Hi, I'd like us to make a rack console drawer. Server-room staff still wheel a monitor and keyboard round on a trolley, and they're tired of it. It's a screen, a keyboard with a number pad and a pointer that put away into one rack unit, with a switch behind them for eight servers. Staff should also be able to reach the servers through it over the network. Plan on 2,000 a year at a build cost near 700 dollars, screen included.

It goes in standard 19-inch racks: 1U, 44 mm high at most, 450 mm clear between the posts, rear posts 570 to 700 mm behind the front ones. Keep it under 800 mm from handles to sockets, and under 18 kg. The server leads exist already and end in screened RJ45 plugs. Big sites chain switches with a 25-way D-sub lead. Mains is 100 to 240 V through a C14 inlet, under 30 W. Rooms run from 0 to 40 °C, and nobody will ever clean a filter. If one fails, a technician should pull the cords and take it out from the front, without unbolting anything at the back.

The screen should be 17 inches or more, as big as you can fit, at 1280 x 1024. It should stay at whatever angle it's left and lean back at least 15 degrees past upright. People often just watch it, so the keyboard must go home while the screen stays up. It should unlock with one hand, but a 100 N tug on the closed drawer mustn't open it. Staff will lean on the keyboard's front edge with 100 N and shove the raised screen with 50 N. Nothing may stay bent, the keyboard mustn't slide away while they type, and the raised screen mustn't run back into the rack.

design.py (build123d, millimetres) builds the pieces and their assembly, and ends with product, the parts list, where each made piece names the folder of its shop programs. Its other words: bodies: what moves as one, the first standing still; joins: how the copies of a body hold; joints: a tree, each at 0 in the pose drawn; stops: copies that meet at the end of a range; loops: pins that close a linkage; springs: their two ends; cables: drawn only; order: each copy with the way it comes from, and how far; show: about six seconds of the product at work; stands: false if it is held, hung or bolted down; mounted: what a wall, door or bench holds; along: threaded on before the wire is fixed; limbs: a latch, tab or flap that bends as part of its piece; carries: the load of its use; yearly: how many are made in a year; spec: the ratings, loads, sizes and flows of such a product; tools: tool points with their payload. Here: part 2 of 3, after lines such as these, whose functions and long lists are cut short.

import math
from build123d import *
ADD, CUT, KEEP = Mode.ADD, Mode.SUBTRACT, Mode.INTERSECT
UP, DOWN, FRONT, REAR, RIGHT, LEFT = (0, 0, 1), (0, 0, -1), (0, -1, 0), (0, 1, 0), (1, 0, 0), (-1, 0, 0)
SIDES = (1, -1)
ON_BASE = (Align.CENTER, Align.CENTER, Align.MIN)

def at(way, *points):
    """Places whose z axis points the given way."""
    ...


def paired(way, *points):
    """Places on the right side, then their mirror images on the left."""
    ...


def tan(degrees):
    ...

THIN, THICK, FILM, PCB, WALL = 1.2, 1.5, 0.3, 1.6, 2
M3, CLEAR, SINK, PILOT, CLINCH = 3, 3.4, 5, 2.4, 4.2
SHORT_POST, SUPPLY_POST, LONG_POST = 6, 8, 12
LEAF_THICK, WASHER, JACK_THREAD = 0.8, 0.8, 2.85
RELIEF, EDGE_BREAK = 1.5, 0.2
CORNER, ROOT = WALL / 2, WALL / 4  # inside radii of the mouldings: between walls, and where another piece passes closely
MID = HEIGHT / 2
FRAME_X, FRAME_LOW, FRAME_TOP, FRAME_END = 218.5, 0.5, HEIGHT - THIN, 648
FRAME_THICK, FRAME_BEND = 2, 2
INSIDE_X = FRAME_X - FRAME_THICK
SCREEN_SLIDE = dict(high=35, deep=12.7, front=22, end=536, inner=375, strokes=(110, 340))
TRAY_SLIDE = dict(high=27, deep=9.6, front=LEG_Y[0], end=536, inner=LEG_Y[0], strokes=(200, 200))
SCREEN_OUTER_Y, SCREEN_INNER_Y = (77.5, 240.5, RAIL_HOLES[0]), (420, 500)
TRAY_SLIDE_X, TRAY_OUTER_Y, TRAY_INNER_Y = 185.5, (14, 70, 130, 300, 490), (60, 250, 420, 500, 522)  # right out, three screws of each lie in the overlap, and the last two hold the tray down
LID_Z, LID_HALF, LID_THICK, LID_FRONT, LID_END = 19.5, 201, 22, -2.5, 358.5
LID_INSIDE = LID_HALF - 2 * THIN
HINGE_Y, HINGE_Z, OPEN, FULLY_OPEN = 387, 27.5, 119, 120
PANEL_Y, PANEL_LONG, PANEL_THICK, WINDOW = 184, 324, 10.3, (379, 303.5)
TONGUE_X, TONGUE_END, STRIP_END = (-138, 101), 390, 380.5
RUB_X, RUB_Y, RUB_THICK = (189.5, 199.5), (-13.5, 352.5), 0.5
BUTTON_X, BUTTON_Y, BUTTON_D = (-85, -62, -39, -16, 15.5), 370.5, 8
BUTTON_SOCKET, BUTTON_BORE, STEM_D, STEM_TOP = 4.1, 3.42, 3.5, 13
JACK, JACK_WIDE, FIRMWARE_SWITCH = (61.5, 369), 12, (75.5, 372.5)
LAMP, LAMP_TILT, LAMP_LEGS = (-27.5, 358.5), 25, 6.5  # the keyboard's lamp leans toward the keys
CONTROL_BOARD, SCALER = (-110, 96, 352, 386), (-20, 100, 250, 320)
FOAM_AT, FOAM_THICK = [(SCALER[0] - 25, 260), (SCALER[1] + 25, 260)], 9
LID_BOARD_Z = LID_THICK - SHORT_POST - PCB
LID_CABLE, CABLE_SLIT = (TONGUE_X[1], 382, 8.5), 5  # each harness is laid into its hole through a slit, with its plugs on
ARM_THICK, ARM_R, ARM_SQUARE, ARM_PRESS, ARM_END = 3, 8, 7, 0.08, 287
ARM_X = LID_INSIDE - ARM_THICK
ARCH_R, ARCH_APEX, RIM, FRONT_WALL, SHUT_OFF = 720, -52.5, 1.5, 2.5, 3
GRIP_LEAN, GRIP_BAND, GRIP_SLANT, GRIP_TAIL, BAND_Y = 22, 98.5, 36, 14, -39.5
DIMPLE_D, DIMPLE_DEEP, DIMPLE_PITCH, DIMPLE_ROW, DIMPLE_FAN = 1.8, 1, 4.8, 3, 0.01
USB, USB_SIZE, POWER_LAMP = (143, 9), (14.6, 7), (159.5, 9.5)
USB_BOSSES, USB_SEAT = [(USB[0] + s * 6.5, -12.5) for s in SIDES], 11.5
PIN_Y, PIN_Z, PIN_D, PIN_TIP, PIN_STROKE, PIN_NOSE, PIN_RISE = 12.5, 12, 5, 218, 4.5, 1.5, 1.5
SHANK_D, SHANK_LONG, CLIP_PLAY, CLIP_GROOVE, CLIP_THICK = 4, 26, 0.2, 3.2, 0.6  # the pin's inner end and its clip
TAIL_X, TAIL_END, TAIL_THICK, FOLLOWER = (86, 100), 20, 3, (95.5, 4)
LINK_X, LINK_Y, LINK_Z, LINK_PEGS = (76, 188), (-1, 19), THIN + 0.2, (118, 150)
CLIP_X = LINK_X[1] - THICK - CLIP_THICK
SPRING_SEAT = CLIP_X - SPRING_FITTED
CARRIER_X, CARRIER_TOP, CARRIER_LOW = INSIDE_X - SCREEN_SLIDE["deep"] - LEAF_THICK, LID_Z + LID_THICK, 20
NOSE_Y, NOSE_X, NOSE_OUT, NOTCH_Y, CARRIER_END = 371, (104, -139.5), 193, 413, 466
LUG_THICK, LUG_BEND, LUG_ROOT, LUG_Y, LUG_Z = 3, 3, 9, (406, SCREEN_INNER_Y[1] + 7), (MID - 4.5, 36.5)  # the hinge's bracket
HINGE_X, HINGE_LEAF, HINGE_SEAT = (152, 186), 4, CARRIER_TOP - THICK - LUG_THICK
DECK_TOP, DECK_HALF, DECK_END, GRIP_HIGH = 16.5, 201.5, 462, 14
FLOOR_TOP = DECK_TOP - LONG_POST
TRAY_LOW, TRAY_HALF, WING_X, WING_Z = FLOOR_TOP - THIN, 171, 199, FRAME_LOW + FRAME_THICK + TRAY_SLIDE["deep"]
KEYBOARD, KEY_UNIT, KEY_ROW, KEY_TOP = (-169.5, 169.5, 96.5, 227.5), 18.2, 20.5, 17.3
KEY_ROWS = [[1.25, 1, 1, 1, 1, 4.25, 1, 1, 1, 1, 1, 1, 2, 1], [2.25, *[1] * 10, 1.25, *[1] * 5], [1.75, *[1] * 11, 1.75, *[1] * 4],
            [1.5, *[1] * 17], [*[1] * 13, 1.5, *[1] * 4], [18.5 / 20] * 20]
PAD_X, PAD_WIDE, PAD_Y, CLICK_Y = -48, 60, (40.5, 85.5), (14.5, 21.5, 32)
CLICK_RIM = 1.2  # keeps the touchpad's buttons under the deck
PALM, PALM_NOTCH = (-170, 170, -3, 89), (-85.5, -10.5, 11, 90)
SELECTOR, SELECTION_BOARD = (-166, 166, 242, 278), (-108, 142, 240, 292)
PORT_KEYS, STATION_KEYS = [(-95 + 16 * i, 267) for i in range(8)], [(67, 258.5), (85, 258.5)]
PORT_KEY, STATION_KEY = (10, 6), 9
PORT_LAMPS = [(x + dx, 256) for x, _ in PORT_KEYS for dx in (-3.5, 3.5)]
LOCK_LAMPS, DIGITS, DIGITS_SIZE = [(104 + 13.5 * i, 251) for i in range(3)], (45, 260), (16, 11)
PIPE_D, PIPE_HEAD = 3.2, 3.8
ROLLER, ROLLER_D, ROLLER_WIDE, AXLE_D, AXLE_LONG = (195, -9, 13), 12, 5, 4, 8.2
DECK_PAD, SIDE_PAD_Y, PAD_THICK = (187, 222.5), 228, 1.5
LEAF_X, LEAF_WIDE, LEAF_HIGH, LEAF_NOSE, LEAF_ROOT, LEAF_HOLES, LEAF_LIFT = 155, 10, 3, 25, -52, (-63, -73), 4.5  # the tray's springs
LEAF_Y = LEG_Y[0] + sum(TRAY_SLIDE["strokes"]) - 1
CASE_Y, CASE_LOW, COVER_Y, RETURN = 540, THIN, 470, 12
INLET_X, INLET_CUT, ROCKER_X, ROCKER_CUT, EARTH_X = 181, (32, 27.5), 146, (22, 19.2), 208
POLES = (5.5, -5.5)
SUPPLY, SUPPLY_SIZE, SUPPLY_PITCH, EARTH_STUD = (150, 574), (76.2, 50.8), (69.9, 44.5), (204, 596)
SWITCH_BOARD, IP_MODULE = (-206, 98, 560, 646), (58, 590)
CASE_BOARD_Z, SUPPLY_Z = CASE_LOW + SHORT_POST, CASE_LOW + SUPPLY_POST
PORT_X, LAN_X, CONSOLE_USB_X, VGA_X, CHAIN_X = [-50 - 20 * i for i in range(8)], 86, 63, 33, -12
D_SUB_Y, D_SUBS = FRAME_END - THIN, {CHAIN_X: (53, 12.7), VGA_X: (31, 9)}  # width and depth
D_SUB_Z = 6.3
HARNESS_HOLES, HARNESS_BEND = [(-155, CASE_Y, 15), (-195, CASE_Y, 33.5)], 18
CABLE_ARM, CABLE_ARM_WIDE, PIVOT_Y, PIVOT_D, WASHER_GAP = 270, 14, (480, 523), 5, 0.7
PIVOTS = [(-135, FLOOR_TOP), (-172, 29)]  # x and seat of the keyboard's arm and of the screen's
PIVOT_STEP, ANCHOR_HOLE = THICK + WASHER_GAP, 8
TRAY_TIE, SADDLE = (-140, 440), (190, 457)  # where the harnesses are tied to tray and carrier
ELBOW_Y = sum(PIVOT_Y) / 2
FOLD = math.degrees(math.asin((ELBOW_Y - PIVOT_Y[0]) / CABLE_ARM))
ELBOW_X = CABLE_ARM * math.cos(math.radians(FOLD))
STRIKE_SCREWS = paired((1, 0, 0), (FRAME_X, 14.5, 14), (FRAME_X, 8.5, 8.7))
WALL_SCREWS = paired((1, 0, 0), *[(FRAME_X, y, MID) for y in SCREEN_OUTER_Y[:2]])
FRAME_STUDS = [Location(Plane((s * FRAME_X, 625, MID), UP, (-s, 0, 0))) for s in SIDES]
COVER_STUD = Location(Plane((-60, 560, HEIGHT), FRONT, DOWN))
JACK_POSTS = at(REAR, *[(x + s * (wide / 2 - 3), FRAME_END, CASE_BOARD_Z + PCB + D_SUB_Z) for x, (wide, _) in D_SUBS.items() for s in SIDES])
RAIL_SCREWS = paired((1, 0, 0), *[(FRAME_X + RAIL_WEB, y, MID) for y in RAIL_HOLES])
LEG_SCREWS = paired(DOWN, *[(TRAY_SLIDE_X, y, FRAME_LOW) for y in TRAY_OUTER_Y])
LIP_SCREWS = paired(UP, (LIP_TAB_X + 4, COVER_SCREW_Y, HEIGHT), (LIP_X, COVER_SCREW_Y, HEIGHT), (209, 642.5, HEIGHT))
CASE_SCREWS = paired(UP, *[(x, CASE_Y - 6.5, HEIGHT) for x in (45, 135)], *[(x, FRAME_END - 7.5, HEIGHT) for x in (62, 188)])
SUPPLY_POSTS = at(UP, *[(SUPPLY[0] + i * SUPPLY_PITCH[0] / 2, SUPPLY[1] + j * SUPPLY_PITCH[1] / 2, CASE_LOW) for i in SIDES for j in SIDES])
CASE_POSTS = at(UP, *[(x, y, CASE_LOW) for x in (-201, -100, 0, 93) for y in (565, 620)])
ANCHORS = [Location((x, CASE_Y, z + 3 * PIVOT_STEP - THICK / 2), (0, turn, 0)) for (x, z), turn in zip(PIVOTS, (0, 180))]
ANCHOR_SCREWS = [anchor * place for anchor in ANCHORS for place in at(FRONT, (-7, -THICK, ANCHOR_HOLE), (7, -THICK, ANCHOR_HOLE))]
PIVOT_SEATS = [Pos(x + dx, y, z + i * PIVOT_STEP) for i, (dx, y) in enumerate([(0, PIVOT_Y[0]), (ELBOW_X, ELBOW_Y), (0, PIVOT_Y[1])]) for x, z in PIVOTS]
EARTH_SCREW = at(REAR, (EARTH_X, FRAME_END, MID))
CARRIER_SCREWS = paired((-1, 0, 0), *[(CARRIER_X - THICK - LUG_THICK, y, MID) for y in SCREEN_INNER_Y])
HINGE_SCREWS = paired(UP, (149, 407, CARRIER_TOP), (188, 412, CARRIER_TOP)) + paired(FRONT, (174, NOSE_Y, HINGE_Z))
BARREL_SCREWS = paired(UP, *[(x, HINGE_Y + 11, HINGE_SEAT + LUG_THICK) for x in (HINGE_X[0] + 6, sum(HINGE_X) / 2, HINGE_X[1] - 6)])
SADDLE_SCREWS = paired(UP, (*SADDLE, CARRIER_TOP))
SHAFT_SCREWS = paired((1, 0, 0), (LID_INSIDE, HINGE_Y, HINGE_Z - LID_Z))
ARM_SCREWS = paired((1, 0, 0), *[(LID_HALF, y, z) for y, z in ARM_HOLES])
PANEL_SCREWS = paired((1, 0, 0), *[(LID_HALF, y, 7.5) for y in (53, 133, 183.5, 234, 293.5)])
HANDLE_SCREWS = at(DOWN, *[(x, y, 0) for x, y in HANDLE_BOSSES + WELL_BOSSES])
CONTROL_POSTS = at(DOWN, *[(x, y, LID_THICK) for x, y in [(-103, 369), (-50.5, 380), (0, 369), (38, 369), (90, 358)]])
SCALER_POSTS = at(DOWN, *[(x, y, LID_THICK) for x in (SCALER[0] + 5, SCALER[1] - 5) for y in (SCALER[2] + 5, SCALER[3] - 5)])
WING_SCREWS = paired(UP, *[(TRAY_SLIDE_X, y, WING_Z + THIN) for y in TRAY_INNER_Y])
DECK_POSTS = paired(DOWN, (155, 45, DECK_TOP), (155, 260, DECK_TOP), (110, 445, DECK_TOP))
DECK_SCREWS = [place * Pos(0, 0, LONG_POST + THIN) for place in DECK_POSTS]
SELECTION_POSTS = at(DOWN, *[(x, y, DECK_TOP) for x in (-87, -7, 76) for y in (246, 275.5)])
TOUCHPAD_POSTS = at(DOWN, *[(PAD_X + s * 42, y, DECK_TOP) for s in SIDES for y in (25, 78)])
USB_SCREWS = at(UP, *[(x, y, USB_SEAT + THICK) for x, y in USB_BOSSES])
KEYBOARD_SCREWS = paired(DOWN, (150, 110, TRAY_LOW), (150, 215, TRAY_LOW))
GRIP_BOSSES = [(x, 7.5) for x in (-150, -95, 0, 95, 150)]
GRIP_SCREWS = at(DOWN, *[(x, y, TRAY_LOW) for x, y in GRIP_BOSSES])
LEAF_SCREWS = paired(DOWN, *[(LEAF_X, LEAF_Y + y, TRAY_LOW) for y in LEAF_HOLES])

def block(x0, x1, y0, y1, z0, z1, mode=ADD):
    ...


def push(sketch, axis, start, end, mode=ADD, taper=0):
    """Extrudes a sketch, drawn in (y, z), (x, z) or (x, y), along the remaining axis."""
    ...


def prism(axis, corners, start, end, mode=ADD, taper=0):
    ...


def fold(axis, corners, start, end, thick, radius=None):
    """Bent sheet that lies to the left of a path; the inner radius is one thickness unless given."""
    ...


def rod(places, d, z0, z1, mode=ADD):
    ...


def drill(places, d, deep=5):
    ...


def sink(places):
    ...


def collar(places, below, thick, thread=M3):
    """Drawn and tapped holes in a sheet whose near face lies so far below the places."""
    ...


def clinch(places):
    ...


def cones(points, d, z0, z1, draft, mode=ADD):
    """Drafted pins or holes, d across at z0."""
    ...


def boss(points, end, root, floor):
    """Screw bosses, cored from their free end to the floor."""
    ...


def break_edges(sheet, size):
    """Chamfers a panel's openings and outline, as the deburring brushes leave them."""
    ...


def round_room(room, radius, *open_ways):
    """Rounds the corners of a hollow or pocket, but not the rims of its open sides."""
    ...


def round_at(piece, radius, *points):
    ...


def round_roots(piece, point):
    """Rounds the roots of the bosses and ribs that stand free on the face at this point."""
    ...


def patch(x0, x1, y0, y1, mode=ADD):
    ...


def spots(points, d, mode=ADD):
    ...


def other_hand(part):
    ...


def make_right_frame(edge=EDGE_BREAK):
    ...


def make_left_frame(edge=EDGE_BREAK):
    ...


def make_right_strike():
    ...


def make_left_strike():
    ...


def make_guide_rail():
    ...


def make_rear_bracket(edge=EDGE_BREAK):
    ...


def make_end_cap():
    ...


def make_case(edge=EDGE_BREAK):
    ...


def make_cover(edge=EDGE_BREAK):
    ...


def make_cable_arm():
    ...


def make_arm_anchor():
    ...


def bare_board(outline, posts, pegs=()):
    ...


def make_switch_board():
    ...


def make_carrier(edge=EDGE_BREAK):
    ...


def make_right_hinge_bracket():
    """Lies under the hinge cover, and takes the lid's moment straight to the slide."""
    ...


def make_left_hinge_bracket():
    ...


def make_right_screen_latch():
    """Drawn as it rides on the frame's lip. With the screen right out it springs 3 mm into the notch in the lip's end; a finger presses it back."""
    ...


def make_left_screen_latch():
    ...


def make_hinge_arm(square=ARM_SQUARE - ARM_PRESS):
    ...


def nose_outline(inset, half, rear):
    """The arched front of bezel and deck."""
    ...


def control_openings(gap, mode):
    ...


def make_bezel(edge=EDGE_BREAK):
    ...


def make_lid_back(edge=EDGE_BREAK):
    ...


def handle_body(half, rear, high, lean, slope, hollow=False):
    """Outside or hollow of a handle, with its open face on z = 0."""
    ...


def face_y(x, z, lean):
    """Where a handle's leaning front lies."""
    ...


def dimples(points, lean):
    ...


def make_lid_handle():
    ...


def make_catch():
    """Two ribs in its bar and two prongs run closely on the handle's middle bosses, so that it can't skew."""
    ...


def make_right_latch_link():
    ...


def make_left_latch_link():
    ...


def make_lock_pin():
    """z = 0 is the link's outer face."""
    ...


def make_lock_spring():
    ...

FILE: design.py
def make_button():
    with BuildPart() as cap:
        Cone(BUTTON_D / 2, BUTTON_D / 2 - 0.1, 6.4, align=ON_BASE)
        fillet(cap.edges().group_by(Axis.Z)[-1], 0.8)
        rod([Pos()], BUTTON_D + 2, 0, 1)  # keeps it behind the bezel
        rod([Pos()], BUTTON_BORE, 0, BUTTON_SOCKET, CUT)
    return cap.part


def make_control_board():
    return other_hand(bare_board(CONTROL_BOARD, CONTROL_POSTS))

def make_control_strip():
    with BuildPart() as strip:
        with BuildSketch():
            patch(*TONGUE_X, LID_END + 0.5, STRIP_END)
            control_openings(0.4, CUT)
        extrude(amount=FILM)
    return strip.part


def pad(long, wide, thick):
    with BuildPart() as piece:
        with BuildSketch():
            RectangleRounded(long, wide, 1)
        extrude(amount=thick)
    return piece.part


def make_rubbing_strip():
    return pad(RUB_X[1] - RUB_X[0], RUB_Y[1] - RUB_Y[0], RUB_THICK)


def make_panel_pad():  # keeps the lid's back and the scaler's screws off the panel
    return pad(30, 120, FOAM_THICK)


def make_side_pad():
    return pad(11, 4, PAD_THICK)


# Keyboard module

def make_tray(edge=EDGE_BREAK):
    """Its walls and wings run on to the slides' ends, so that right out they still lie 130 over the frames' legs."""
    (x, seat), end, tail = PIVOTS[0], CARRIER_END + 1, 150
    flat = end - THIN
    with BuildPart() as tray:
        section = [(-WING_X, WING_Z), (-TRAY_HALF, WING_Z), (-TRAY_HALF, TRAY_LOW), (TRAY_HALF, TRAY_LOW), (TRAY_HALF, WING_Z), (WING_X, WING_Z)]
        fold("y", section, ROOT + 0.1, TRAY_SLIDE["end"], THIN)
        block(-tail, tail, flat, TRAY_SLIDE["end"], TRAY_LOW, FLOOR_TOP, CUT)
        fold("x", [(flat - 5, TRAY_LOW), (end + THIN, TRAY_LOW), (end + THIN, CARRIER_LOW + 4)], -110, 110, THIN)  # stands behind the carrier: one lock holds both
        block(x - 9, x + 9, flat, PIVOT_Y[0] + 7, TRAY_LOW, seat)
        for s in SIDES:
            block(s * LEAF_X - LEAF_WIDE / 2 - 0.5, s * LEAF_X + LEAF_WIDE / 2 + 0.5, LEAF_Y - LEAF_NOSE - 1, LEAF_Y + 1.5, TRAY_LOW, FLOOR_TOP, CUT)
        with BuildSketch(*WING_SCREWS):  # the slides find their own pitch before these screws are tightened
            SlotOverall(CLEAR + 2, CLEAR)
        extrude(amount=-THIN, mode=CUT)
        collar([Pos(x, PIVOT_Y[0], seat)], 0, THIN)
        drill([Pos(TRAY_TIE[0] + s * 4, TRAY_TIE[1], FLOOR_TOP) for s in SIDES], 4)  # for the harness's tie
        sink(DECK_SCREWS + KEYBOARD_SCREWS + GRIP_SCREWS + LEAF_SCREWS)
    return break_edges(tray.part, edge)


def make_tray_spring():
    """Its nose hangs through the tray, rides over the frame's keeper and locks in front of it with a square face, until a finger presses it up."""
    half, deep = LEAF_WIDE / 2, FLOOR_TOP - FRAME_LOW
    with BuildPart() as leaf:
        prism("z", [(-half, -LEAF_NOSE - 1), (half, -LEAF_NOSE - 1), (half, 0), (-half, 0)], 0, -deep, taper=1)
        prism("x", [(-LEAF_NOSE, 0), (deep / tan(30) - LEAF_NOSE, -deep), (LEAF_ROOT, -deep), (LEAF_ROOT, 0)], -half, half, CUT)
        prism("z", [(WALL - half, LEAF_ROOT), (half - WALL, LEAF_ROOT), (half - WALL, -WALL), (WALL - half, -WALL)], -deep, 0, CUT, 1)
        block(-half, half, LEAF_HOLES[1] - 5, 8, 0, LEAF_HIGH)
        boss([(0, y) for y in LEAF_HOLES], 7.5, LEAF_HIGH, 0)
    return leaf.part


def click_outline(gap):
    apex, corner, rear = CLICK_Y
    left, right = PAD_X - PAD_WIDE / 2 - gap, PAD_X + PAD_WIDE / 2 + gap
    with BuildSketch() as outline:
        with BuildLine():
            Polyline((left, corner - gap), (left, rear + gap), (right, rear + gap), (right, corner - gap))
            ThreePointArc((left, corner - gap), (PAD_X, apex - gap), (right, corner - gap))
        make_face()
    return outline.sketch


def selector_keys(gap, mode=ADD):
    with Locations(*PORT_KEYS):
        SlotOverall(PORT_KEY[0] + 2 * gap, PORT_KEY[1] + 2 * gap, mode=mode)
    spots(STATION_KEYS, STATION_KEY + 2 * gap, mode)


def selector_openings(lamp, mode):
    selector_keys(0.3, mode)
    spots(PORT_LAMPS + LOCK_LAMPS, lamp, mode)
    with Locations(DIGITS):
        Rectangle(*DIGITS_SIZE, mode=mode)

def make_deck(edge=EDGE_BREAK):
    flat, (x0, x1, y0, y1) = DECK_HALF - 2 * THIN, KEYBOARD
    with BuildPart() as deck:
        fold("y", [(DECK_HALF, 4), (DECK_HALF, DECK_TOP), (-DECK_HALF, DECK_TOP), (-DECK_HALF, 4)], 0.3, DECK_END, THIN)
        with BuildSketch(Plane.XY.offset(DECK_TOP)):
            add(deck_nose(0, 0.3))
            with Locations((flat, ROLLER[1]), (-flat, ROLLER[1])):
                Rectangle(2 * (flat - ROLLER[0]) + ROLLER_WIDE + 1, ROLLER_D, mode=CUT)
        extrude(amount=-THIN)
        with BuildSketch(Plane.XY.offset(DECK_TOP)):
            patch(x0 - 0.7, x1 + 0.7, y0 - 0.7, y1 + 0.7)
            patch(PAD_X - PAD_WIDE / 2, PAD_X + PAD_WIDE / 2, *PAD_Y)
            add(click_outline(0.4))
            selector_openings(PIPE_D, ADD)
        extrude(amount=-THIN, mode=CUT)
        clinch(DECK_POSTS + SELECTION_POSTS + TOUCHPAD_POSTS)
    return break_edges(deck.part, edge)


def band_room(grow, profile):
    """What lies in front of the straight band between the dimpled ends of the keyboard's handle."""
    flare, reach = 20, 25
    half = lambda z: GRIP_BAND + grow + z * tan(GRIP_SLANT) + (reach - 11) * tan(flare)
    with BuildPart() as room:
        prism("y", [(-half(-20), -20), (half(-20), -20), (half(35), 35), (-half(35), 35)], -60, reach - 60, taper=flare)
        prism("x", [(-60, 0), *profile, (-60, GRIP_HIGH)], -DECK_HALF, DECK_HALF, KEEP)
    return room.part


def finger_pocket(grow):  # underneath
    half, front, rear = 75 + grow, -32 - grow, -14 + grow
    with BuildPart() as pocket:
        prism("z", [(-half, front), (half, front), (half, rear), (-half, rear)], GRIP_HIGH, 6 - grow, taper=5)
        round_room(pocket, CORNER + grow, UP)
    return pocket.part


def grip_hollow():
    x = ROLLER[0]
    with BuildPart() as hollow:
        add(handle_body(DECK_HALF, 0, GRIP_HIGH, GRIP_LEAN, 0, hollow=True))
        add(finger_pocket(WALL), mode=CUT)
        for s in SIDES:  # cheeks of the rollers
            for u0, u1 in (x - ROLLER_WIDE / 2 - 2.4, x - ROLLER_WIDE / 2 - 0.2), (x + ROLLER_WIDE / 2 + 0.2, DECK_HALF + 2):
                prism("z", [(s * u0, -30), (s * u1, -30), (s * u1, 1), (s * u0, 1)], GRIP_HIGH, 0, CUT, 0.6)
        round_room(hollow, CORNER, DOWN)
        add(band_room(2.8, [(BAND_Y + RIM + 0.2, 0), (BAND_Y + 2.4, GRIP_HIGH)]), mode=CUT)
        round_at(hollow, CORNER, (0, BAND_Y + 2.4, GRIP_HIGH - WALL))
        prism("y", [(-USB[0] - 9, 0), (9 - USB[0], 0), (8 - USB[0], LONG_POST - WALL), (-USB[0] - 8, LONG_POST - WALL)], -4, 0)  # for the leads
        with BuildSketch() as cradle:
            with Locations((ROLLER[1], (DECK_TOP - ROLLER[2]) / 2)):
                SlotCenterToCenter(DECK_TOP - ROLLER[2], AXLE_D + 0.2, rotation=90)
        for s in SIDES:
            push(cradle.sketch, "x", s * (x - 6), s * (x + AXLE_LONG / 2 + 0.2))
    return hollow.part


def deck_nose(gap, rear):
    with BuildSketch() as nose:
        nose_outline(RIM + 0.2 - gap, DECK_HALF - 2 * THIN + gap, rear)
        half, y = GRIP_BAND + 1 - gap, BAND_Y + RIM + 0.4 - gap
        Polygon((-half, y), (half, y), (half + 7, y - 14), (-half - 7, y - 14), align=None, mode=CUT)
    return nose.sketch


def make_keyboard_handle():
    """Drawn upside down: z = 0 is the deck's top, and x runs to the left."""
    shelf = LONG_POST - WALL
    with BuildPart() as handle:
        add(handle_body(DECK_HALF, 0, GRIP_HIGH, GRIP_LEAN, 0))
        add(grip_hollow(), mode=CUT)
        add(band_room(0, [(BAND_Y, 0), (BAND_Y, THIN), (BAND_Y - 1.4, 2.6), (BAND_Y - 2.2, 7.5), (BAND_Y, GRIP_HIGH)]), mode=CUT)
        add(finger_pocket(0), mode=CUT)
        push(deck_nose(0.2, 1), "z", 0, THIN, CUT)
        block(-160, 160, -1, GRIP_TAIL, shelf, LONG_POST)  # shelf on the tray's floor
        round_at(handle, CORNER, (0, 0, shelf), (-USB[0] - 12, 0, shelf))
        round_at(handle, ROOT, (0, 0, LONG_POST))
        boss(GRIP_BOSSES, 4.5, shelf, LONG_POST)
        boss([(-x, y) for x, y in USB_BOSSES], DECK_TOP - USB_SEAT, GRIP_HIGH - WALL, GRIP_HIGH - WALL)
        round_roots(handle, (0, GRIP_TAIL - 1, shelf))
        round_at(handle, ROOT, *[(-x, y + M3, GRIP_HIGH - WALL) for x, y in USB_BOSSES])
        with BuildSketch() as windows:
            with Locations((-USB[0], DECK_TOP - USB[1])):
                Rectangle(USB_SIZE[0] + 0.1, USB_SIZE[1] + 0.1)
            spots([(-POWER_LAMP[0], DECK_TOP - POWER_LAMP[1])], 5.1)
        push(windows.sketch, "y", -60, -24, CUT)
        holes = [(DECK_HALF - 3 - DIMPLE_PITCH * (i + row % 2 / 2), 3.5 + DIMPLE_ROW * row) for row in range(3) for i in range(20) if row != 1 or i > 7]
        holes = [(s * u, v) for u, v in holes for s in SIDES if u > GRIP_BAND + 3.5 + v * tan(GRIP_SLANT) and not -POWER_LAMP[0] - 4.5 < s * u < 15 - USB[0]]
        dimples(holes, GRIP_LEAN)
    return handle.part


def make_roller():
    with BuildPart() as roller:
        Cylinder(ROLLER_D / 2, ROLLER_WIDE)
        Cylinder(AXLE_D / 2, AXLE_LONG)
    return roller.part


def make_key_mat():
    """Silicone keys of the selector; z = 0 is the deck's underside."""
    (left, y), (right, _), feet = PORT_KEYS[0], PORT_KEYS[-1], SHORT_POST - THIN
    with BuildPart() as mat:
        with BuildSketch():
            patch(left - 10, right + 10, y - 5.5, y + 5.5)
            patch(right, STATION_KEYS[0][0], y + 1.5, y + 5.5)
            patch(STATION_KEYS[0][0] - 7, STATION_KEYS[1][0] + 7, STATION_KEYS[0][1] - 6.5, y + 5.5)
        extrude(amount=-1)
        with BuildSketch():
            selector_keys(0)
        extrude(amount=KEY_TOP - DECK_TOP + THIN, taper=3)
        with Locations(*at(DOWN, *[(left - 8 + 32 * i, y, 0) for i in range(5)], (76, y, 0))):
            Cone(1.5, 1.3, feet, align=ON_BASE)
        cones(PORT_KEYS + STATION_KEYS, 2.5, -1, 2.7 - feet, -3)  # pips, 0.2 above the switches
    return mat.part


def make_selection_board():
    return bare_board(SELECTION_BOARD, SELECTION_POSTS)


def make_selector_strip():
    with BuildPart() as strip:
        with BuildSketch():
            patch(*SELECTOR)
            selector_openings(PIPE_HEAD + 0.2, CUT)
        extrude(amount=FILM)
    return strip.part


def make_palm_rest():
    with BuildPart() as film:
        with BuildSketch() as outline:
            patch(*PALM)
            patch(*PALM_NOTCH, CUT)
            fillet(outline.vertices(), 4)
        extrude(amount=FILM)
    return film.part


def make_deck_pad():
    return pad(14, 28, PAD_THICK)


# Bought units

def make_slide(member, spec, holes=()):
    """One member of a ball slide, its back on z = 0, running along y."""
    high, deep, front, end = spec["high"], spec["deep"], spec["front"], spec["end"]
    balls, outer, inner = 0.6 * deep, (high - 4.5) / 2, (high - 11.5) / 2
    half, web, lip, start = {"outer": (high / 2, 0, deep - 1.6, front), "middle": (high / 2 - 3.5, 3.4, deep - 1.4, front + 1), "inner": (high / 2 - 7, deep, 5.2 if deep > 10 else 4.7, spec["inner"])}[member]
    tracks = lambda x: at(REAR, (x, 0, balls), (-x, 0, balls))
    with BuildPart() as rail:
        fold("y", [(-half, lip), (-half, web), (half, web), (half, lip)][::1 if lip > web else -1], start, end, 1, 0.3)
        if member == "outer":
            block(-half, half, start, end, lip - 1, lip)
            block(2.5 - half, half - 2.5, start, end, 1, lip, CUT)
            rod(tracks(outer), 3.3, start, end, CUT)
            collar(at(DOWN, *[(0, y, 0) for y in holes]), 0, 1)
        elif member == "middle":
            rod(tracks(outer), 3.2, front + 200, end - 20)
            rod(tracks(inner), 3.2, front + 20, end - 80)
            for y in (front + 24, front + 62):
                block(-4, 4, y - 4, y + 4, web, web + 1, CUT)
        else:
            rod(tracks(inner), 3.3, start, end, CUT)
            collar(at(UP, *[(0, y, deep) for y in holes]), 0, 1)
    return rail.part


def make_slide_buffer():
    half, front = SCREEN_SLIDE["high"] / 2 - 4.8, SCREEN_SLIDE["front"] + 1
    with BuildPart() as buffer:
        block(-half, half, front, SCREEN_SLIDE["inner"] - SCREEN_SLIDE["strokes"][1] - 0.5, 4.4, SCREEN_SLIDE["deep"] - 2)
    return buffer.part


def make_hinge_body():
    axis = at(RIGHT, (0, HINGE_Y, HINGE_Z))
    with BuildPart() as body:
        rod(axis, 15, *HINGE_X)
        block(*HINGE_X, HINGE_Y - 6, HINGE_Y + 6, HINGE_Z, HINGE_SEAT)
        block(*HINGE_X, HINGE_Y - 6, HINGE_Y + 21, HINGE_SEAT - HINGE_LEAF, HINGE_SEAT)
        rod(axis, 10.1, HINGE_X[0] + 2, ARM_X, CUT)
        drill(BARREL_SCREWS, M3, LUG_THICK + HINGE_LEAF)
    return body.part


def make_hinge_shaft():
    with BuildPart() as shaft:
        rod([Pos()], 10, HINGE_X[0] + 2.1 - ARM_X, 0)
        with BuildSketch():
            RectangleRounded(ARM_SQUARE, ARM_SQUARE, 0.8)
        extrude(amount=ARM_THICK - 0.2)
        drill([Pos(0, 0, ARM_THICK)], 4, 11)
    return shaft.part


def make_panel():
    with BuildPart() as panel:
        block(-198, 198, PANEL_Y - PANEL_LONG / 2, PANEL_Y + PANEL_LONG / 2, THIN, THIN + PANEL_THICK)
        rod(PANEL_SCREWS, 6, -2 * THIN, -4)
        drill(PANEL_SCREWS, M3, 7.5)
    return panel.part


def make_scaler():
    with BuildPart() as card:
        add(bare_board(SCALER, SCALER_POSTS))
        block(25, 50, 272, 297, PCB, PCB + 2.5)
        for y in (SCALER[2], SCALER[3] - 6):
            block(20, 60, y, y + 6, PCB, PCB + 4)
    return card.part


def make_tact_switch():
    with BuildPart() as base:
        Box(6, 6, 3.5, align=ON_BASE)
        rod([Pos()], 3.6, 1, 3.5, CUT)
    return base.part


def make_tact_stem():
    with BuildPart() as stem:
        rod([Pos()], STEM_D, 1.25, STEM_TOP)
    return stem.part


def make_firmware_jack():
    high = LID_BOARD_Z + FILM
    with BuildPart() as jack:
        Box(JACK_WIDE, JACK_WIDE, high, align=ON_BASE)
        for half, y0, y1 in (4.9, -2.2, 4.6), (3.1, -3.8, 0), (2, -5, 0):  # RJ11 mouth with its latch slots
            block(-half, half, y0, y1, 3, high, CUT)
    return jack.part


def make_firmware_switch():
    with BuildPart() as switch:
        Box(9, 4, 8, align=ON_BASE)
        block(0.5, 2.5, -1, 1, 8, LID_BOARD_Z - 0.3)
    return switch.part


def make_keyboard():
    x0, x1, y0, y1 = KEYBOARD
    with BuildPart() as keyboard:
        block(*KEYBOARD, FLOOR_TOP, KEY_TOP - 3)
        chamfer(keyboard.faces().sort_by(Axis.Z)[0].edges(), 1.5)
        block(x0 + 34, x1, y1 - 6, y1, KEY_TOP - 3, DECK_TOP)
        with BuildSketch(Plane.XY.offset(KEY_TOP - 3)):
            for row, keys in enumerate(KEY_ROWS):
                for i, wide in enumerate(keys):
                    with Locations(((sum(keys[:i]) + wide / 2 - sum(keys) / 2) * KEY_UNIT, y0 + 1 + (row + 0.5) * KEY_ROW)):
                        Rectangle(wide * KEY_UNIT - 1, KEY_ROW - 1)
        extrude(amount=3, taper=25)
        drill(KEYBOARD_SCREWS, M3, 8)
    return keyboard.part


def make_touchpad():
    under, seat, front, rear = DECK_TOP - THIN, DECK_TOP - SHORT_POST, CLICK_Y[0] + 0.5, PAD_Y[1] + 4
    with BuildPart() as touchpad:
        add(Pos(0, 0, seat - PCB) * bare_board((PAD_X - 46, PAD_X + 46, front, rear), TOUCHPAD_POSTS))
        block(PAD_X - 34, PAD_X + 34, front, rear, seat, under)
        push(click_outline(CLICK_RIM + 0.2), "z", under - CLICK_RIM, under, CUT)
        block(PAD_X - PAD_WIDE / 2 + 0.3, PAD_X + PAD_WIDE / 2 - 0.3, PAD_Y[0] + 0.3, PAD_Y[1] - 0.3, under, under + 0.3)
    return touchpad.part


def make_touchpad_buttons():
    with BuildPart() as buttons:
        push(click_outline(0), "z", DECK_TOP - THIN, KEY_TOP)
        push(click_outline(CLICK_RIM), "z", DECK_TOP - THIN - CLICK_RIM, DECK_TOP - THIN)
        block(PAD_X - 0.4, PAD_X + 0.4, 0, PAD_Y[0], DECK_TOP - 0.6, KEY_TOP, CUT)
    return buttons.part


def make_digits():
    high = SHORT_POST - 0.3
    with BuildPart() as display:
        Box(DIGITS_SIZE[0] - 0.8, DIGITS_SIZE[1] - 0.8, high, align=ON_BASE)
    return display.part


def make_usb_socket(mouths=(0,)):
    with BuildPart() as socket:
        block(-USB_SIZE[0] / 2, USB_SIZE[0] / 2, 0, 16, mouths[0] - USB_SIZE[1] / 2, mouths[-1] + USB_SIZE[1] / 2)
        for z in mouths:
            block(-6.25, 6.25, 0, 9, z - 2.56, z + 2.56, CUT)  # USB type A
            block(-5.5, 5.5, 0.6, 9, z + 0.4, z + 2.2)
    return socket.part


def make_front_socket():
    (right, y), (left, _) = USB_BOSSES
    with BuildPart() as socket:
        add(Pos(USB[0], USB_Y, USB[1]) * make_usb_socket())
        block(left - 3.5, right + 3.5, USB_Y + 13, y + 4, USB_SEAT, USB_SEAT + THICK)
        sink(USB_SCREWS)
    return socket.part


def make_rj45(deep):
    with BuildPart() as socket:
        block(-8, 8, -deep, 0, 0, 14)
        for half, z0, z1 in (5.95, 4.2, 11), (3.1, 2.8, 5), (2, 1.6, 3):  # mouth with its latch slots
            block(-half, half, -12, 0, z0, z1, CUT)
    return socket.part


def make_d_sub(wide, deep):
    half = wide / 2 - 7
    with BuildPart() as socket:
        block(-wide / 2, wide / 2, -deep, 0, 0, 2 * D_SUB_Z)
        with BuildSketch() as shell:
            Polygon((-half, D_SUB_Z + 4), (1.4 - half, D_SUB_Z - 4), (half - 1.4, D_SUB_Z - 4), (half, D_SUB_Z + 4), align=None)
            fillet(shell.vertices(), 2)
        push(shell.sketch, "y", 0, 6)
        push(offset(shell.sketch, -0.5, mode=Mode.PRIVATE), "y", 0.5, 6, CUT)
        drill(at(REAR, *[(s * (wide / 2 - 3), 0, D_SUB_Z) for s in SIDES]), JACK_THREAD)
    return socket.part


def make_jack_post():
    with BuildPart() as post:
        add(make_nut(JACK_THREAD, 4.75, 4.8))
        rod([Pos()], JACK_THREAD, -5, 0.8)
    return post.part


def make_lamp(legs):
    with BuildPart() as lamp:
        rod([Pos()], 5, 0, 8.6)
        fillet(lamp.edges().group_by(Axis.Z)[-1], 2.4)
        rod([Pos()], 5.8, 0, 1)
        block(-1.5, 1.5, -0.25, 0.25, -legs, 0)
    return lamp.part


def make_light_pipe():
    with BuildPart() as pipe:
        rod([Pos()], PIPE_HEAD, 0, 0.6)
        fillet(pipe.edges().group_by(Axis.Z)[-1], 0.3)
        rod([Pos()], PIPE_D + 0.08, 1.5 - SHORT_POST, 0)
    return pipe.part


def make_ip_module():
    with BuildPart() as module:
        block(-27, 27, -19, 19, 6, 6 + PCB)
        for s in SIDES:
            block(-15.3, 15.3, s * 14, s * 16.5, 0, 6)
        block(-14, 14, -12, 12, 6 + PCB, 18)
        for i in range(-3, 3):
            block(4 * i + 1, 4 * i + 3, -12, 12, 11, 18, CUT)
    return module.part


def make_supply():
    long, wide = SUPPLY_SIZE
    with BuildPart() as supply:
        Box(long, wide, PCB, align=ON_BASE)
        with GridLocations(*SUPPLY_PITCH, 2, 2):
            Hole(1.6)
        block(-18, 3, -14, 14, PCB, 25)
        block(16, 26, 4, 16, PCB, 18)
        rod([Pos(12, -10)], 13, PCB, 23.5)
        rod([Pos(-24, -8.5), Pos(-24, 8.5)], 8, PCB, 19)
        for s in SIDES:
            block(s * (long / 2 - 6.5), s * (long / 2 - 0.5), -6, 6, PCB, 11)
    return supply.part


def snap_body(cut, deep, barb):
    block(0.15 - cut[0] / 2, cut[0] / 2 - 0.15, -deep, 0, 0.15 - cut[1] / 2, cut[1] / 2 - 0.15)
    for s in SIDES:
        prism("x", [(-THIN - 0.1, s * (cut[1] / 2 - 0.5)), (-THIN - 0.1, s * (cut[1] / 2 + barb)), (-THIN - 7, s * (cut[1] / 2 - 0.5))], -3, 3)


def make_inlet():
    with BuildPart() as inlet:
        block(-18, 18, 0, 3, -15.5, 15.5)
        snap_body(INLET_CUT, 24, 0.8)
        prism("y", [(-3.15, -12.13), (8.15, -12.13), (13.15, -7.13), (13.15, 7.13), (8.15, 12.13), (-3.15, 12.13)], -14, 3, CUT)  # IEC 60320 C14
        for x, z, long in (3, -7, 12), (3, 7, 12), (7, 0, 15):
            block(x - 2, x + 2, -14, long - 14, z - 1, z + 1)
            block(x - 3.15, x + 3.15, -32, -24, z - 0.4, z + 0.4)
        block(-14, -6, 2, 3, -12, 12, CUT)  # fuse drawer
    return inlet.part


def make_rocker_housing():
    with BuildPart() as housing:
        block(-12, 12, 0, 2, -10.5, 10.5)
        snap_body(ROCKER_CUT, 12.5, 0.6)
        block(-10.1, 10.1, -4.6, 2, -8.4, 8.4, CUT)
        rod(at((1, 0, 0), (0, 1, 0)), 1.3, -11.6, 11.6, CUT)
        for x, z in [(x, z) for x in POLES for z in (0, 7)]:
            block(x - 2.4, x + 2.4, -20, -12.5, z - 0.4, z + 0.4)
    return housing.part


def make_rocker():
    with BuildPart() as rocker:
        prism("x", [(1.3, 0), (1.3, 7.8), (-1, 7.8), (-1, -7.6), (4, -7)], -9.9, 9.9)
        rod(at((1, 0, 0), (0, 0, 0)), 1.2, -11.5, 11.5)
    return rocker.part


def make_grommet(hole):
    with BuildPart() as grommet:
        rod([Pos()], hole + 3, -THIN - 1.5, 1.5)
        rod([Pos()], hole + 3, -THIN, 0, CUT)
        rod([Pos()], hole, -THIN, 0)
        drill([Pos(0, 0, 2)], hole - 3, 6)
    return grommet.part


def make_saddle():
    with BuildPart() as saddle:
        block(-7, 7, -4.5, 4.5, -7, 0)
        block(-2.6, 2.6, -4.5, 4.5, -6.2, -5, CUT)
        drill([Pos()], M3)
    return saddle.part


def make_ring_terminal():
    with BuildPart() as terminal:
        rod([Pos()], 8, 0, WASHER)
        block(-2, 2, 0, 9, 0, WASHER)
        rod(at(REAR, (0, 0, 2.2)), 4.4, 7, 16)
        drill([Pos(0, 0, 1)], 4.3)
    return terminal.part


def cross_recess(top, wide, deep):
    for turn in (0, 90):
        with Locations(Location((0, 0, top), (0, 0, turn))):
            Box(wide, 0.7, 2 * deep, mode=CUT)


def make_flat_screw(long):
    head = (SINK - CLEAR) / 2
    with BuildPart() as screw:
        rod([Pos()], M3, 0, -long)
        with Locations((0, 0, -head)):
            Cone(CLEAR / 2, SINK / 2, head, align=ON_BASE)
        cross_recess(0, 2.6, 0.7)
    return screw.part


def make_pan_screw(d, long, head, high):
    with BuildPart() as screw:
        rod([Pos()], head, 0, high)
        rod([Pos()], d, 0, -long)
        cross_recess(high, d, high / 2)
    return screw.part


def make_pivot_screw():
    with BuildPart() as screw:
        rod([Pos()], M3, -2.5, 0)
        rod([Pos()], PIVOT_D, 0, PIVOT_STEP)
        rod([Pos()], 9, PIVOT_STEP, PIVOT_STEP + 1.5)
        cross_recess(PIVOT_STEP + 1.5, 3, 1)
    return screw.part

def make_clip():
    with BuildPart() as clip:
        add(make_sleeve(7, CLIP_GROOVE, CLIP_THICK))
        block(0, 4, -1.35, 1.35, 0, CLIP_THICK, CUT)
    return clip.part

def make_sleeve(outer, bore, long):
    with BuildPart() as sleeve:
        rod([Pos()], outer, 0, long)
        rod([Pos()], bore, 0, long, CUT)
    return sleeve.part


def make_stud():
    with BuildPart() as stud:
        rod([Pos()], 4, 0, 10)
    return stud.part


def make_nut(d, flats, high):
    with BuildPart() as nut:
        with BuildSketch():
            RegularPolygon(flats / 2, 6, major_radius=False)
            Circle(d / 2, mode=CUT)
        extrude(amount=high)
    return nut.part


# Places

def on_posts(posts, long=SHORT_POST):
    return [post * Pos(0, 0, long + PCB) for post in posts]


LID = Pos(0, HINGE_Y, HINGE_Z) * Rot(-OPEN, 0, 0) * Pos(0, -HINGE_Y, LID_Z - HINGE_Z)
OVER = Rot(0, 180, 0)
OUTSIDE = [Pos(FRAME_X, 0, MID), Pos(-FRAME_X, 0, MID) * OVER]
SCREEN_SLIDES = [Location((s * INSIDE_X, 0, MID), (0, -90 * s, 0)) for s in SIDES]
TRAY_SLIDES = [Pos(s * TRAY_SLIDE_X, 0, FRAME_LOW + FRAME_THICK) for s in SIDES]
BUTTONS = [LID * Pos(x, BUTTON_Y, LID_BOARD_Z) * OVER for x in BUTTON_X]
# Case, frames and cover each have an earth stud, and the steel under each toothed washer is bare of paint
STUDS = [Pos(*EARTH_STUD, CASE_LOW), *FRAME_STUDS, COVER_STUD]
STUD_SEATS = [stud * Pos(0, 0, grip) for stud, grip in zip(STUDS, (THIN, FRAME_THICK + THIN, FRAME_THICK + THIN, THIN))]
STUD_LEADS = (True, False, True, True)
LIGHT_PIPES = [Pos(x, y, DECK_TOP) for x, y in PORT_LAMPS + LOCK_LAMPS]
USB_Y, POWER_LAMP_Y = [face_y(x, DECK_TOP - z, GRIP_LEAN) + back for (x, z), back in [(USB, -1), (POWER_LAMP, 5.6)]]

if __name__ == "__main__":
    rail, bracket, cap, cable_arm, anchor, hinge_arm = make_guide_rail(), make_rear_bracket(), make_end_cap(), make_cable_arm(), make_arm_anchor(), make_hinge_arm()
    flat_4, flat_6, flat_8, pan, pan_4 = make_flat_screw(4), make_flat_screw(6), make_flat_screw(8), make_pan_screw(3, 5, 5.6, 2.4), make_pan_screw(4, 8, 8, 3.1)
    post, long_post, pivot, wafer, pipe = make_sleeve(CLINCH, M3, SHORT_POST), make_sleeve(CLINCH, M3, LONG_POST), make_pivot_screw(), make_pan_screw(3, 4, 6, 1), make_light_pipe()
    assembly = Compound(children=[
        Pos() * make_right_frame(),  # Right frame-1
        Pos() * make_left_frame(),  # Left frame-1
        Pos() * make_right_strike(),  # Right strike-1
        Pos() * make_left_strike(),  # Left strike-1
        *[place * flat_4 for place in STRIKE_SCREWS],  # Strike screw
        *[place * rail for place in OUTSIDE],  # Guide rail
        *[place * flat_6 for place in RAIL_SCREWS],  # Rail screw
        *[place * bracket for place in OUTSIDE],  # Rear bracket
        *[place * cap for place in OUTSIDE],  # End cap
        Pos() * make_case(),  # Case-1
        *[place * post for place in CASE_POSTS],  # Case post
        *[place * make_sleeve(CLINCH, M3, SUPPLY_POST) for place in SUPPLY_POSTS],  # Supply post
        Pos(0, 0, CASE_BOARD_Z) * make_switch_board(),  # Switch board-1
        Pos(*IP_MODULE, CASE_BOARD_Z + PCB) * make_ip_module(),  # IP module-1
        Pos(CHAIN_X, D_SUB_Y, CASE_BOARD_Z + PCB) * make_d_sub(*D_SUBS[CHAIN_X]),  # Chain socket-1
        Pos(VGA_X, D_SUB_Y, CASE_BOARD_Z + PCB) * make_d_sub(*D_SUBS[VGA_X]),  # VGA socket-1
        *[place * make_jack_post() for place in JACK_POSTS],  # Jack post
        Location((CONSOLE_USB_X, FRAME_END, CASE_BOARD_Z + PCB), 180) * make_usb_socket((3.5, 12)),  # Console USB-1
        *[Pos(x, FRAME_END, CASE_BOARD_Z + PCB) * make_rj45(18) for x in PORT_X],  # Server port
        Pos(LAN_X, FRAME_END, CASE_BOARD_Z + PCB) * make_rj45(21),  # LAN port-1
        Pos(*SUPPLY, SUPPLY_Z) * make_supply(),  # Power supply-1
        *[place * pan for place in on_posts(CASE_POSTS) + on_posts(SUPPLY_POSTS, SUPPLY_POST)],  # Case board screw
        Pos(INLET_X, FRAME_END, MID) * make_inlet(),  # Mains inlet-1
        Pos(ROCKER_X, FRAME_END, MID) * make_rocker_housing(),  # Mains switch-1
        Pos(ROCKER_X, FRAME_END + 1, MID) * make_rocker(),  # Rocker-1
        *[place * make_stud() for place in STUDS[::3]],  # Earth stud
        *[place * make_stud() for place in FRAME_STUDS],  # Frame stud
        *[place * make_sleeve(8, 4.3, WASHER) for place in STUD_SEATS + EARTH_SCREW],  # Toothed washer
        *[place * Pos(0, 0, WASHER) * make_ring_terminal() for place, lead in zip(STUD_SEATS, STUD_LEADS) if lead],  # Earth terminal
        *[place * Pos(0, 0, WASHER * (1 + lead)) * make_nut(4, 7, 3.2) for place, lead in zip(STUD_SEATS, STUD_LEADS)],  # Earth nut
        EARTH_SCREW[0] * Pos(0, 0, WASHER) * pan_4,  # Bonding screw-1
        *[place * make_grommet(10) for place in at(FRONT, *HARNESS_HOLES)],  # Case grommet
        Pos() * make_cover(),  # Cover-1
        *[place * flat_4 for place in LIP_SCREWS + CASE_SCREWS],  # Cover screw
        *[place * anchor for place in ANCHORS],  # Arm anchor
        *[place * pan for place in ANCHOR_SCREWS],  # Anchor screw
        *[Location((x, PIVOT_Y[0], z + WASHER_GAP), FOLD) * cable_arm for x, z in PIVOTS],  # Cable arm
        *[Location((x + ELBOW_X, ELBOW_Y, z + PIVOT_STEP + WASHER_GAP), 180 - FOLD) * cable_arm for x, z in PIVOTS],  # Cable arm
        *[place * pivot for place in PIVOT_SEATS],  # Pivot screw
        *[place * make_sleeve(10, 5.3, 0.5) for place in PIVOT_SEATS],  # Wave washer
        *[place * make_slide("outer", SCREEN_SLIDE, SCREEN_OUTER_Y) for place in SCREEN_SLIDES],  # Screen slide outer
        *[place * make_slide("middle", SCREEN_SLIDE) for place in SCREEN_SLIDES],  # Screen slide middle
        *[place * make_slide_buffer() for place in SCREEN_SLIDES],  # Screen slide buffer
        *[place * make_slide("inner", SCREEN_SLIDE, SCREEN_INNER_Y) for place in SCREEN_SLIDES],  # Screen slide inner
        *[place * flat_4 for place in WALL_SCREWS],  # Wall screw
        *[place * make_slide("outer", TRAY_SLIDE, TRAY_OUTER_Y) for place in TRAY_SLIDES],  # Tray slide outer
        *[place * make_slide("middle", TRAY_SLIDE) for place in TRAY_SLIDES],  # Tray slide middle
        *[place * make_slide("inner", TRAY_SLIDE, TRAY_INNER_Y) for place in TRAY_SLIDES],  # Tray slide inner
        *[place * flat_4 for place in LEG_SCREWS],  # Leg screw
        Pos() * make_carrier(),  # Carrier-1
        Pos() * make_right_screen_latch(),  # Right screen latch-1
        Pos() * make_left_screen_latch(),  # Left screen latch-1
        *[place * flat_8 for place in CARRIER_SCREWS],  # Carrier screw
        *[place * Pos(0, 0, -THICK) * make_saddle() for place in SADDLE_SCREWS],  # Tie saddle
        *[place * flat_6 for place in SADDLE_SCREWS],  # Saddle screw
        Pos() * make_right_hinge_bracket(),  # Right hinge bracket-1
        Pos() * make_left_hinge_bracket(),  # Left hinge bracket-1
        Pos() * make_hinge_body(),  # Right hinge-1
        Pos() * other_hand(make_hinge_body()),  # Left hinge-1
        *[place * flat_6 for place in BARREL_SCREWS],  # Barrel screw
        *[place * flat_4 for place in HINGE_SCREWS],  # Hinge screw
        *[LID * Location((s * ARM_X, HINGE_Y, HINGE_Z - LID_Z), (0, 90 * s, 0)) * make_hinge_shaft() for s in SIDES],  # Hinge shaft
        *[LID * Pos(x, 0, 0) * hinge_arm for x in (ARM_X, -LID_INSIDE)],  # Hinge arm
        *[LID * place * make_sleeve(12, 4.3, 1) for place in SHAFT_SCREWS],  # Shaft washer
        *[LID * place * Pos(0, 0, 1) * pan_4 for place in SHAFT_SCREWS],  # Shaft screw
        LID * make_lid_back(),  # Lid back-1
        LID * make_bezel(),  # Bezel-1
        LID * make_panel(),  # LCD panel-1
        *[LID * place * flat_6 for place in PANEL_SCREWS],  # Panel screw
        *[LID * place * flat_6 for place in ARM_SCREWS],  # Arm screw
        *[LID * place * post for place in CONTROL_POSTS + SCALER_POSTS],  # Lid post
        LID * Pos(0, 0, LID_BOARD_Z) * make_scaler(),  # Scaler card-1
        LID * Pos(0, 0, LID_BOARD_Z + PCB) * OVER * make_control_board(),  # Control board-1
        *[LID * place * pan for place in on_posts(CONTROL_POSTS)],  # Lid board screw
        *[LID * place * wafer for place in on_posts(SCALER_POSTS)],  # Scaler screw
        *[LID * Pos(x, y, LID_THICK - THIN - FOAM_THICK) * make_panel_pad() for x, y in FOAM_AT],  # Panel pad
        LID * Pos(*LAMP, LID_BOARD_Z) * OVER * Rot(-LAMP_TILT, 0, 0) * Pos(0, 0, LAMP_LEGS) * make_lamp(LAMP_LEGS - 0.1),  # Keyboard lamp-1
        *[place * make_tact_switch() for place in BUTTONS],  # Tact switch
        *[place * make_tact_stem() for place in BUTTONS],  # Tact stem
        *[place * Pos(0, 0, STEM_TOP - BUTTON_SOCKET) * make_button() for place in BUTTONS],  # Button
        LID * Pos(*JACK, LID_BOARD_Z) * OVER * make_firmware_jack(),  # Firmware jack-1
        LID * Pos(*FIRMWARE_SWITCH, LID_BOARD_Z) * OVER * make_firmware_switch(),  # Firmware switch-1
        LID * at((1, 0, 0), LID_CABLE)[0] * make_grommet(8),  # Lid grommet-1
        LID * Pos(0, 0, -FILM) * make_control_strip(),  # Control strip-1
        *[LID * Pos(s * sum(RUB_X) / 2, sum(RUB_Y) / 2, -RUB_THICK) * make_rubbing_strip() for s in SIDES],  # Rubbing strip
        *[LID * Location((s * LID_HALF, SIDE_PAD_Y, 8.3), (0, 90 * s, 0)) * make_side_pad() for s in SIDES],  # Side pad
        LID * make_lid_handle(),  # Lid handle-1
        *[LID * place * flat_8 for place in HANDLE_SCREWS],  # Handle screw
        LID * make_catch(),  # Catch-1
        LID * make_right_latch_link(),  # Right latch link-1
        LID * make_left_latch_link(),  # Left latch link-1
        *[LID * place * post for place in paired(UP, (*FOLLOWER, LINK_Z))],  # Follower
        *[LID * place * make_lock_pin() for place in paired((1, 0, 0), (LINK_X[1], PIN_Y, PIN_Z))],  # Lock pin
        *[LID * Location(Plane((s * CLIP_X, PIN_Y, PIN_Z), FRONT, (s, 0, 0))) * make_clip() for s in SIDES],  # Pin clip
        *[LID * place * make_lock_spring() for place in paired((1, 0, 0), (SPRING_SEAT, PIN_Y, PIN_Z))],  # Lock spring
        Pos() * make_tray(),  # Tray-1
        *[place * wafer for place in WING_SCREWS],  # Wing screw
        *[Pos(s * LEAF_X, LEAF_Y, FLOOR_TOP) * make_tray_spring() for s in SIDES],  # Tray spring
        *[place * flat_8 for place in LEAF_SCREWS],  # Spring screw
        Pos() * make_keyboard(),  # Keyboard-1
        *[place * flat_6 for place in KEYBOARD_SCREWS],  # Keyboard screw
        Pos(0, 0, DECK_TOP) * OVER * make_keyboard_handle(),  # Keyboard handle-1
        *[place * flat_8 for place in GRIP_SCREWS],  # Grip screw
        *[place * make_roller() for place in paired((1, 0, 0), ROLLER)],  # Roller
        Pos() * make_front_socket(),  # USB socket-1
        *[place * flat_8 for place in USB_SCREWS],  # Socket screw
        at(FRONT, (POWER_LAMP[0], POWER_LAMP_Y, POWER_LAMP[1]))[0] * make_lamp(4),  # Power lamp-1
        Pos() * make_deck(),  # Deck-1
        *[place * long_post for place in DECK_POSTS],  # Deck post
        *[place * flat_6 for place in DECK_SCREWS],  # Deck screw
        *[place * post for place in SELECTION_POSTS],  # Selection post
        Pos(0, 0, DECK_TOP - SHORT_POST - PCB) * make_selection_board(),  # Selection board-1
        *[place * pan for place in on_posts(SELECTION_POSTS)],  # Selection screw
        Pos(*DIGITS, DECK_TOP - SHORT_POST) * make_digits(),  # Station display-1
        Pos(0, 0, DECK_TOP - THIN) * make_key_mat(),  # Key mat-1
        *[place * pipe for place in LIGHT_PIPES],  # Light pipe
        *[place * post for place in TOUCHPAD_POSTS],  # Touchpad post
        *[place * pan for place in on_posts(TOUCHPAD_POSTS)],  # Touchpad screw
        Pos() * make_touchpad(),  # Touchpad-1
        Pos() * make_touchpad_buttons(),  # Touchpad buttons-1

        Pos(0, 0, DECK_TOP) * make_selector_strip(),  # Selector strip-1
        Pos(0, 0, DECK_TOP) * make_palm_rest(),  # Palm rest-1
        *[Pos(s * DECK_PAD[0], DECK_PAD[1], DECK_TOP) * make_deck_pad() for s in SIDES],  # Deck pad
    ])


def copies(name, count=2):
    return [f"{name}-{i + 1}" for i in range(count if isinstance(count, int) else len(count))]


def lid(x, y, z):
    return list((LID * Pos(x, y, z)).position)


def lid_way(x, y, z):
    return list(Vector(x, y, z).rotate(Axis.X, -OPEN))

def made(material, finish, *names, **more):
    return {name: {"folder": name.lower().replace(" ", "_"), "material": material, "finish": finish, **more} for name in names}


def bought(what, *names, **more):
    return {name: {"bought": what, **more} for name in names}


def thread(d, start, end, male=False, pitch=None):
    return {"male": male, "d": d, "pitch": pitch or {3: 0.5, 4: 0.7}[d], "from": list(start), "to": list(end)}


def tapped(places, start, end):
    return [thread(M3, (place * Pos(0, 0, -start)).position, (place * Pos(0, 0, -end)).position) for place in places]


def inserts(wide):
    return [thread(JACK_THREAD, (s * (wide / 2 - 3), 0, D_SUB_Z), (s * (wide / 2 - 3), -5, D_SUB_Z), pitch=0.635) for s in SIDES]


def flat_screws(long, *names, kind="M3", pitch=None):
    return bought(f"{kind} x {long} undercut countersunk screw, cross recess, head 5" + ("" if pitch else ", nylon locking patch"), *names, material="steel", finish="blackened steel",
                  threads=[thread(M3, (0, 0, -0.8), (0, 0, -long), True, pitch)])


def slide_unit(what, name, spec, outer, inner, grams):
    holes = {"outer": tapped(at(DOWN, *[(0, y, 0) for y in outer]), 0, 2.1), "middle": [], "inner": tapped(at(UP, *[(0, y, spec["deep"]) for y in inner]), 0, 2.1)}
    return {f"{name} {member}": {"bought": what, "material": "zinc steel", "finish": "zinc steel", "grams": mass, "threads": threads} for (member, threads), mass in zip(holes.items(), grams)}


def put(*names, way=UP, travel=50):
    return {"put": [copy for name in names for copy in ([name] if isinstance(name, str) else name)], "from": list(way), "travel": travel}


def both(name, places, way=(1, 0, 0), travel=15, first=0):
    """Two steps for copies on the right and on the left."""
    half = len(places) // 2
    return [put([f"{name}-{first + i * half + k + 1}" for k in range(half)], way=(s * way[0], way[1], way[2]), travel=travel) for i, s in enumerate(SIDES)]


def slide(name, on, moves, point, axis, stroke, **more):
    return {"name": name, "type": "slide", "on": on, "moves": moves, "at": list(point), "axis": list(axis), "range": [0, stroke], **more}


def telescope(module, places, strokes, before={}):
    """The module runs out in two middle members, then takes these along in the frame."""
    right, left, _ = strokes
    stages = [(module, right, places[0], {right: 0}), (left, "frame", places[1], {**strokes, right: 0}), (right, "frame", places[0], strokes)]
    return [slide(name, on, name, (place * Pos(0, HINGE_Y, 5)).position, FRONT, strokes[name], after={key: value for key, value in {**before, **after}.items() if key != name})
            for name, on, place, after in reversed(stages)]


def hinge(name, on, moves, point, axis, **more):
    return {"name": name, "type": "hinge", "on": on, "moves": moves, "at": list(point), "axis": list(axis), **more}
